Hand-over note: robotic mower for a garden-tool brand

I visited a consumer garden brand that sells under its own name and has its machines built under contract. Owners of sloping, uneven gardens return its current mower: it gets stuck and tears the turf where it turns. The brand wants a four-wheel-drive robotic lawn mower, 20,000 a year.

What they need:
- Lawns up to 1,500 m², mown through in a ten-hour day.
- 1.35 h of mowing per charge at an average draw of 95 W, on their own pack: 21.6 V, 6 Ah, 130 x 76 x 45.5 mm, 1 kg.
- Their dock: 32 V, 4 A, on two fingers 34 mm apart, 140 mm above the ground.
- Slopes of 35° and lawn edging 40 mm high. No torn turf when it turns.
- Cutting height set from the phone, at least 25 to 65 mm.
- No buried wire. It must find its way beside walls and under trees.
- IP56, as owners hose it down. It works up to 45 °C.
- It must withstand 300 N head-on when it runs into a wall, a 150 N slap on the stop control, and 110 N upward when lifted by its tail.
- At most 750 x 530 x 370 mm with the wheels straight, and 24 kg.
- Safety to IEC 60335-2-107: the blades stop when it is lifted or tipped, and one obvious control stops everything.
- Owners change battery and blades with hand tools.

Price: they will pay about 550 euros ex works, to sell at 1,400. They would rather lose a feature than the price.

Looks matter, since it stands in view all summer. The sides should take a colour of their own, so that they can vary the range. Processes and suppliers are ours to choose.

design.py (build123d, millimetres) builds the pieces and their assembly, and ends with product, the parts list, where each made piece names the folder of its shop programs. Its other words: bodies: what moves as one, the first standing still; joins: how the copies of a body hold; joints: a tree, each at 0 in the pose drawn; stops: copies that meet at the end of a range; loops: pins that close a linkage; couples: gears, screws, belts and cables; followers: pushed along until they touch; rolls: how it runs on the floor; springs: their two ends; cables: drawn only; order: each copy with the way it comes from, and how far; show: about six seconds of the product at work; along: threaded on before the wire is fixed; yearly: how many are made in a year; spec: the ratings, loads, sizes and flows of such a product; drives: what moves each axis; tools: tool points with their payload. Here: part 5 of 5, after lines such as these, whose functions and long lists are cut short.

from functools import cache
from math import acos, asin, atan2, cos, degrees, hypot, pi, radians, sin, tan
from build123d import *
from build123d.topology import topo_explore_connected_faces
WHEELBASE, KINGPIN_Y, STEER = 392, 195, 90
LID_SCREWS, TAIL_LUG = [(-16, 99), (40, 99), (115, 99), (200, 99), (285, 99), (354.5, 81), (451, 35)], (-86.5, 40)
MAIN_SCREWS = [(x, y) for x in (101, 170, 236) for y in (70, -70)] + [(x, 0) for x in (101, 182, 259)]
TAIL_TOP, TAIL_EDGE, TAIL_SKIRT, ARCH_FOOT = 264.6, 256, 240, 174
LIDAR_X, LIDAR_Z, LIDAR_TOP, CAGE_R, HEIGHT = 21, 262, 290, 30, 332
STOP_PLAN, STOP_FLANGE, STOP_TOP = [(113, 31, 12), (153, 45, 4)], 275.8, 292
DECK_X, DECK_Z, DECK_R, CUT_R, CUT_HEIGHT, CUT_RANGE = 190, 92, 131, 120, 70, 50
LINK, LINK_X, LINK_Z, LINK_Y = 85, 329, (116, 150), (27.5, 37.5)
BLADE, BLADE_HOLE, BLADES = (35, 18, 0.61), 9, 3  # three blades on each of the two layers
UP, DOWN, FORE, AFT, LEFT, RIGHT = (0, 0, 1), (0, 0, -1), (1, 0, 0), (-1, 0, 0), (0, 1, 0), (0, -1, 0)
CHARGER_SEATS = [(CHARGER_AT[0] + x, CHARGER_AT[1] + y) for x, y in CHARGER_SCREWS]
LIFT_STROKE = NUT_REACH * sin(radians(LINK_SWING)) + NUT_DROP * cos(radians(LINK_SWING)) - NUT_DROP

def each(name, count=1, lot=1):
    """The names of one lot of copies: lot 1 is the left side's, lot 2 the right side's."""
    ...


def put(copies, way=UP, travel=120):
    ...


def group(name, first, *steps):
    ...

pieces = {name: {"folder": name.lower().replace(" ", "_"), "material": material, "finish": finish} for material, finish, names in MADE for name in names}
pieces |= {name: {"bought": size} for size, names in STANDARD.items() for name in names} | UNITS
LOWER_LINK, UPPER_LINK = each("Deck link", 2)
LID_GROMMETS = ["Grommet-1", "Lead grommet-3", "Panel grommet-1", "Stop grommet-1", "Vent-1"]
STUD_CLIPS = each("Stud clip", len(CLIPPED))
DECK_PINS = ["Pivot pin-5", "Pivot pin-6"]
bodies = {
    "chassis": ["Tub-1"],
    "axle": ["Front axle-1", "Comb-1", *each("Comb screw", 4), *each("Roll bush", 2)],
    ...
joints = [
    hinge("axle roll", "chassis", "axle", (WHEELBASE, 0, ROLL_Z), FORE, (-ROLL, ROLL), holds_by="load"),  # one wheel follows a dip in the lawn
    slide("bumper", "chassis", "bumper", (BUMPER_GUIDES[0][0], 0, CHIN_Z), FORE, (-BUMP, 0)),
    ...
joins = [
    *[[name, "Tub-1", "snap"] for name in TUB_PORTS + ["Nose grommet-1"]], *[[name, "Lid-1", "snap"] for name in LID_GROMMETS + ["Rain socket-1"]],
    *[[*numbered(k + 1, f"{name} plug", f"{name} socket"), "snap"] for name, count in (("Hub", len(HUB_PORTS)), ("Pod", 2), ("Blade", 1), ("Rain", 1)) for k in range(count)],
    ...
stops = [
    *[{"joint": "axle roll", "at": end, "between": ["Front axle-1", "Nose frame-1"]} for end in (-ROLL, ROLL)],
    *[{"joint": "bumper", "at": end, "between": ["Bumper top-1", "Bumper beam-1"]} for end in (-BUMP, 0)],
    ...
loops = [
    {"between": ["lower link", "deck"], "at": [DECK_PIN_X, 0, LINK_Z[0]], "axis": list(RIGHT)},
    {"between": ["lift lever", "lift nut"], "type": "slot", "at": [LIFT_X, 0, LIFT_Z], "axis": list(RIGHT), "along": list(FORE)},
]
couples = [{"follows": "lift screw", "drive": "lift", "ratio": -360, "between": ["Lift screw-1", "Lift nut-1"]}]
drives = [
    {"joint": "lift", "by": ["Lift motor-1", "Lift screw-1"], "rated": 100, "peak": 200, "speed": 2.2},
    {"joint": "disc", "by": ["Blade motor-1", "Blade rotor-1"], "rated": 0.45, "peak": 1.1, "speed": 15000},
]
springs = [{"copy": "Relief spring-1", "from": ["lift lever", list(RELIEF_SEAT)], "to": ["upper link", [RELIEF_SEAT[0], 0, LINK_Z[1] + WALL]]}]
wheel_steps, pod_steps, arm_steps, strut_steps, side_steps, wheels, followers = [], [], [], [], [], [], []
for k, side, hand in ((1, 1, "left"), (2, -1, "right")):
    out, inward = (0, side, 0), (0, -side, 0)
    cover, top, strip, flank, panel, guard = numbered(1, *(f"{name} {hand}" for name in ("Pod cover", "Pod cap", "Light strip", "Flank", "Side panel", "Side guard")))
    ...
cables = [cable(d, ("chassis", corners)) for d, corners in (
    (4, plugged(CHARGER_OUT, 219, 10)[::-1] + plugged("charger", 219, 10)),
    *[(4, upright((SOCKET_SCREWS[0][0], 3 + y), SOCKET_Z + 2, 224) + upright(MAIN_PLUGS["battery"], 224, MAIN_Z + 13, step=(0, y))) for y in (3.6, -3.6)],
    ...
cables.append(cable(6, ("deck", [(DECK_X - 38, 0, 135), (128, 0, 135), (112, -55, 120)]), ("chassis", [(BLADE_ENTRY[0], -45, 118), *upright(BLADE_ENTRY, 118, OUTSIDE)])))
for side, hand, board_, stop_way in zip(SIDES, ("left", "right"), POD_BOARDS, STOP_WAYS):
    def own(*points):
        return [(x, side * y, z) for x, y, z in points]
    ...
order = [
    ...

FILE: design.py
    put("@nose", DOWN), put(each("Nose screw", 4), DOWN),
    group("rear axle", "Rear frame-1", *arm_steps), put("@rear axle", DOWN), put(each("Rear frame screw", 4), DOWN),
    put(["Main board-1", "Charger board-1"]), put(each("Board screw", len(MAIN_SCREWS + CHARGER_SEATS))),
    put("Link bracket-1", DOWN), put(each("Bracket screw", 4), DOWN),
    group("lever", "Lift lever-1", put("Lift nut-1", LEFT), put("Relief spring-1"), put(UPPER_LINK)), put("@lever", DOWN), put(LOWER_LINK, DOWN),
    put(each("Pivot pin", 2, 2), LEFT, 160), put(each("Pivot clip", 2, 2), FORE, 12),
    put("Lift seal-1"), put(["Lift motor-1", "Lift screw-1"]), put(each("Lift motor screw", 2)), put("Lift stop-1", DOWN),
    put("Lid seal-1"),
    group("lid", "Lid-1", put(LID_GROMMETS + STUD_CLIPS + ["Panel gasket-1"]), put("Rain socket-1", DOWN), put(["Lidar-1", "Speaker-1", "Radio module-1", "Panel board-1"]),
          put(each("Stop switch", 2) + each("Switch plunger", 2)),
          put(each("Lidar screw", 4) + each("Module screw", 4) + each("Panel board screw", 4) + each("Switch screw", 4)), put("Lidar cage-1"), put(each("Cage screw", 4)),
          put(["Keypad-1", *each("Key spring", 2)]), put("Stop key-1"), put(each("Console seal", 4)), put("Console-1"), put("Display window-1"), put(each("Console screw", 4), DOWN)),
    put("@lid"), put(each("Lid screw", 2 * len(LID_SCREWS)) + each("Lid bolt", 2)), put(each("Lid nut", 2), DOWN, 20),
    *strut_steps, put("Tail shoulder-1"), put(each("Tail screw", 4)), *side_steps,
    group("front axle", "Front axle-1", put("Roll bush-1", AFT), put("Roll bush-2", FORE), *pod_steps),
    put(each("Hub plug", 2, 2) + each("Pod plug", 2) + ["Blade plug-1"], DOWN),  # on their leads' slack, before axle and deck are raised
    put("@front axle", DOWN, 250), put("Roll pin-1", FORE, 160), put("Roll clip-1", DOWN),
    group("deck", "Deck-1", put("Home magnet-1"), put("Magnet screw-1"), put(["Blade motor-1", "Blade rotor-1"]), put(each("Blade motor screw", 4), DOWN),
          group("disc", "Disc hub-1", *[step for layer, way in ((1, DOWN), (2, UP)) for step in (
              group(f"layer {layer}", f"Blade disc-{layer}", *[put(each(name, BLADES, layer), DOWN) for name in ("Blade insert", "Blade", "Blade screw")]),
              put(f"@layer {layer}", way), put(each("Disc screw", 3, layer), way))]),
          put("@disc", DOWN)),
    put("@deck", DOWN), *[{"put": [pin], "path": [[0, 90, 0], [0, 0, 112 - z], [90, 0, 0], [0, 0, -110]]} for pin, z in zip(DECK_PINS, LINK_Z)],
    put(each("Pivot clip", 2, 3), FORE, 12),
    group("guard", "Guard carrier-1", put(["Guard outer ring-1", "Guard inner ring-1"], DOWN), put("Guard plate-1", DOWN), put(each("Guard plate screw", 3), DOWN)),
    put("@guard", DOWN), put("Spindle washer-1", DOWN), put("Spindle screw-1", DOWN),
    group("bumper", "Bumper top-1", put(each("Bumper magnet", 2)), put(each("Bumper spring", 2), AFT)), put("@bumper", DOWN),
    put("Bumper beam-1", DOWN), put(each("Guide screw", 2), DOWN), put("Bumper tray-1", DOWN), put(each("Bumper screw", 6), DOWN),
    group("spine", "Spine cover-1", put("Rain sensor-1")), put("Rain plug-1"), put("@spine"), put(each("Spine screw", 2)), put("Upper cover-1"), put("Lidar collar-1"),
    put("Battery-1", AFT, 200), put("Battery strap-1", AFT), put(each("Strap screw", 2), AFT),
    group("hatch", "Rear hatch-1", put("Hatch gasket-1", FORE)), put("@hatch", AFT), put(each("Hatch screw", 4), AFT),
    *wheel_steps, put("Comb-1", DOWN), put(each("Comb screw", 4), DOWN),
]

SPIN = degrees(atan2(WHEELBASE, KINGPIN_Y))  # toe-in for a turn on the spot


def mowing(seconds, turns, **moves):
    return {"move": {name.replace("_", " "): value for name, value in moves.items()} | {"disc": -360 * turns, "deck float": 0}, "seconds": seconds}


show = [
    mowing(1.2, 2, lift=-LIFT_STROKE * 0.8),
    mowing(0.9, 5, roll=300, left_arm=5) | {"steady": True},
    mowing(0.9, 8, roll=600, left_arm=0, right_arm=-5) | {"steady": True},
    mowing(1, 10, left_steering=-SPIN, right_steering=SPIN, right_arm=0),
    mowing(1, 12, left_steering=0, right_steering=0),
    mowing(1.2, 14, roll=850, lift=0),
]
product = {
    "name": "Four-wheel-drive robotic lawn mower",
    "yearly": 20000,
    "pieces": pieces, "bodies": bodies, "joins": joins, "joints": joints, "stops": stops, "loops": loops, "couples": couples, "followers": followers,
    "springs": springs, "drives": drives,
    "rolls": {"along": list(FORE), "wheels": wheels},
    "tools": [{"on": "Disc hub-1", "at": [DECK_X, 0, CUT_HEIGHT], "payload_kg": 0}],
    "cables": cables, "order": order,
    "show": show,
    "spec": {
        "size": [661, 475, HEIGHT], "grams": 21700, "volts": 21.6, "watts": 95, "run_hours": 1.35,
        "ip": 56,
        "loads": [{"on": "Bumper top-1", "newtons": 300, "way": list(AFT), "at": [543, 0, 110]},  # running into a wall
                  {"on": "Stop key-1", "newtons": 150, "way": list(DOWN), "at": [132, 0, STOP_TOP]},  # a slap of the hand
                  {"on": "Tail shoulder-1", "newtons": 110, "way": list(UP), "at": [-119, 0, TAIL_SKIRT]}],  # carried by its tail
    },
}
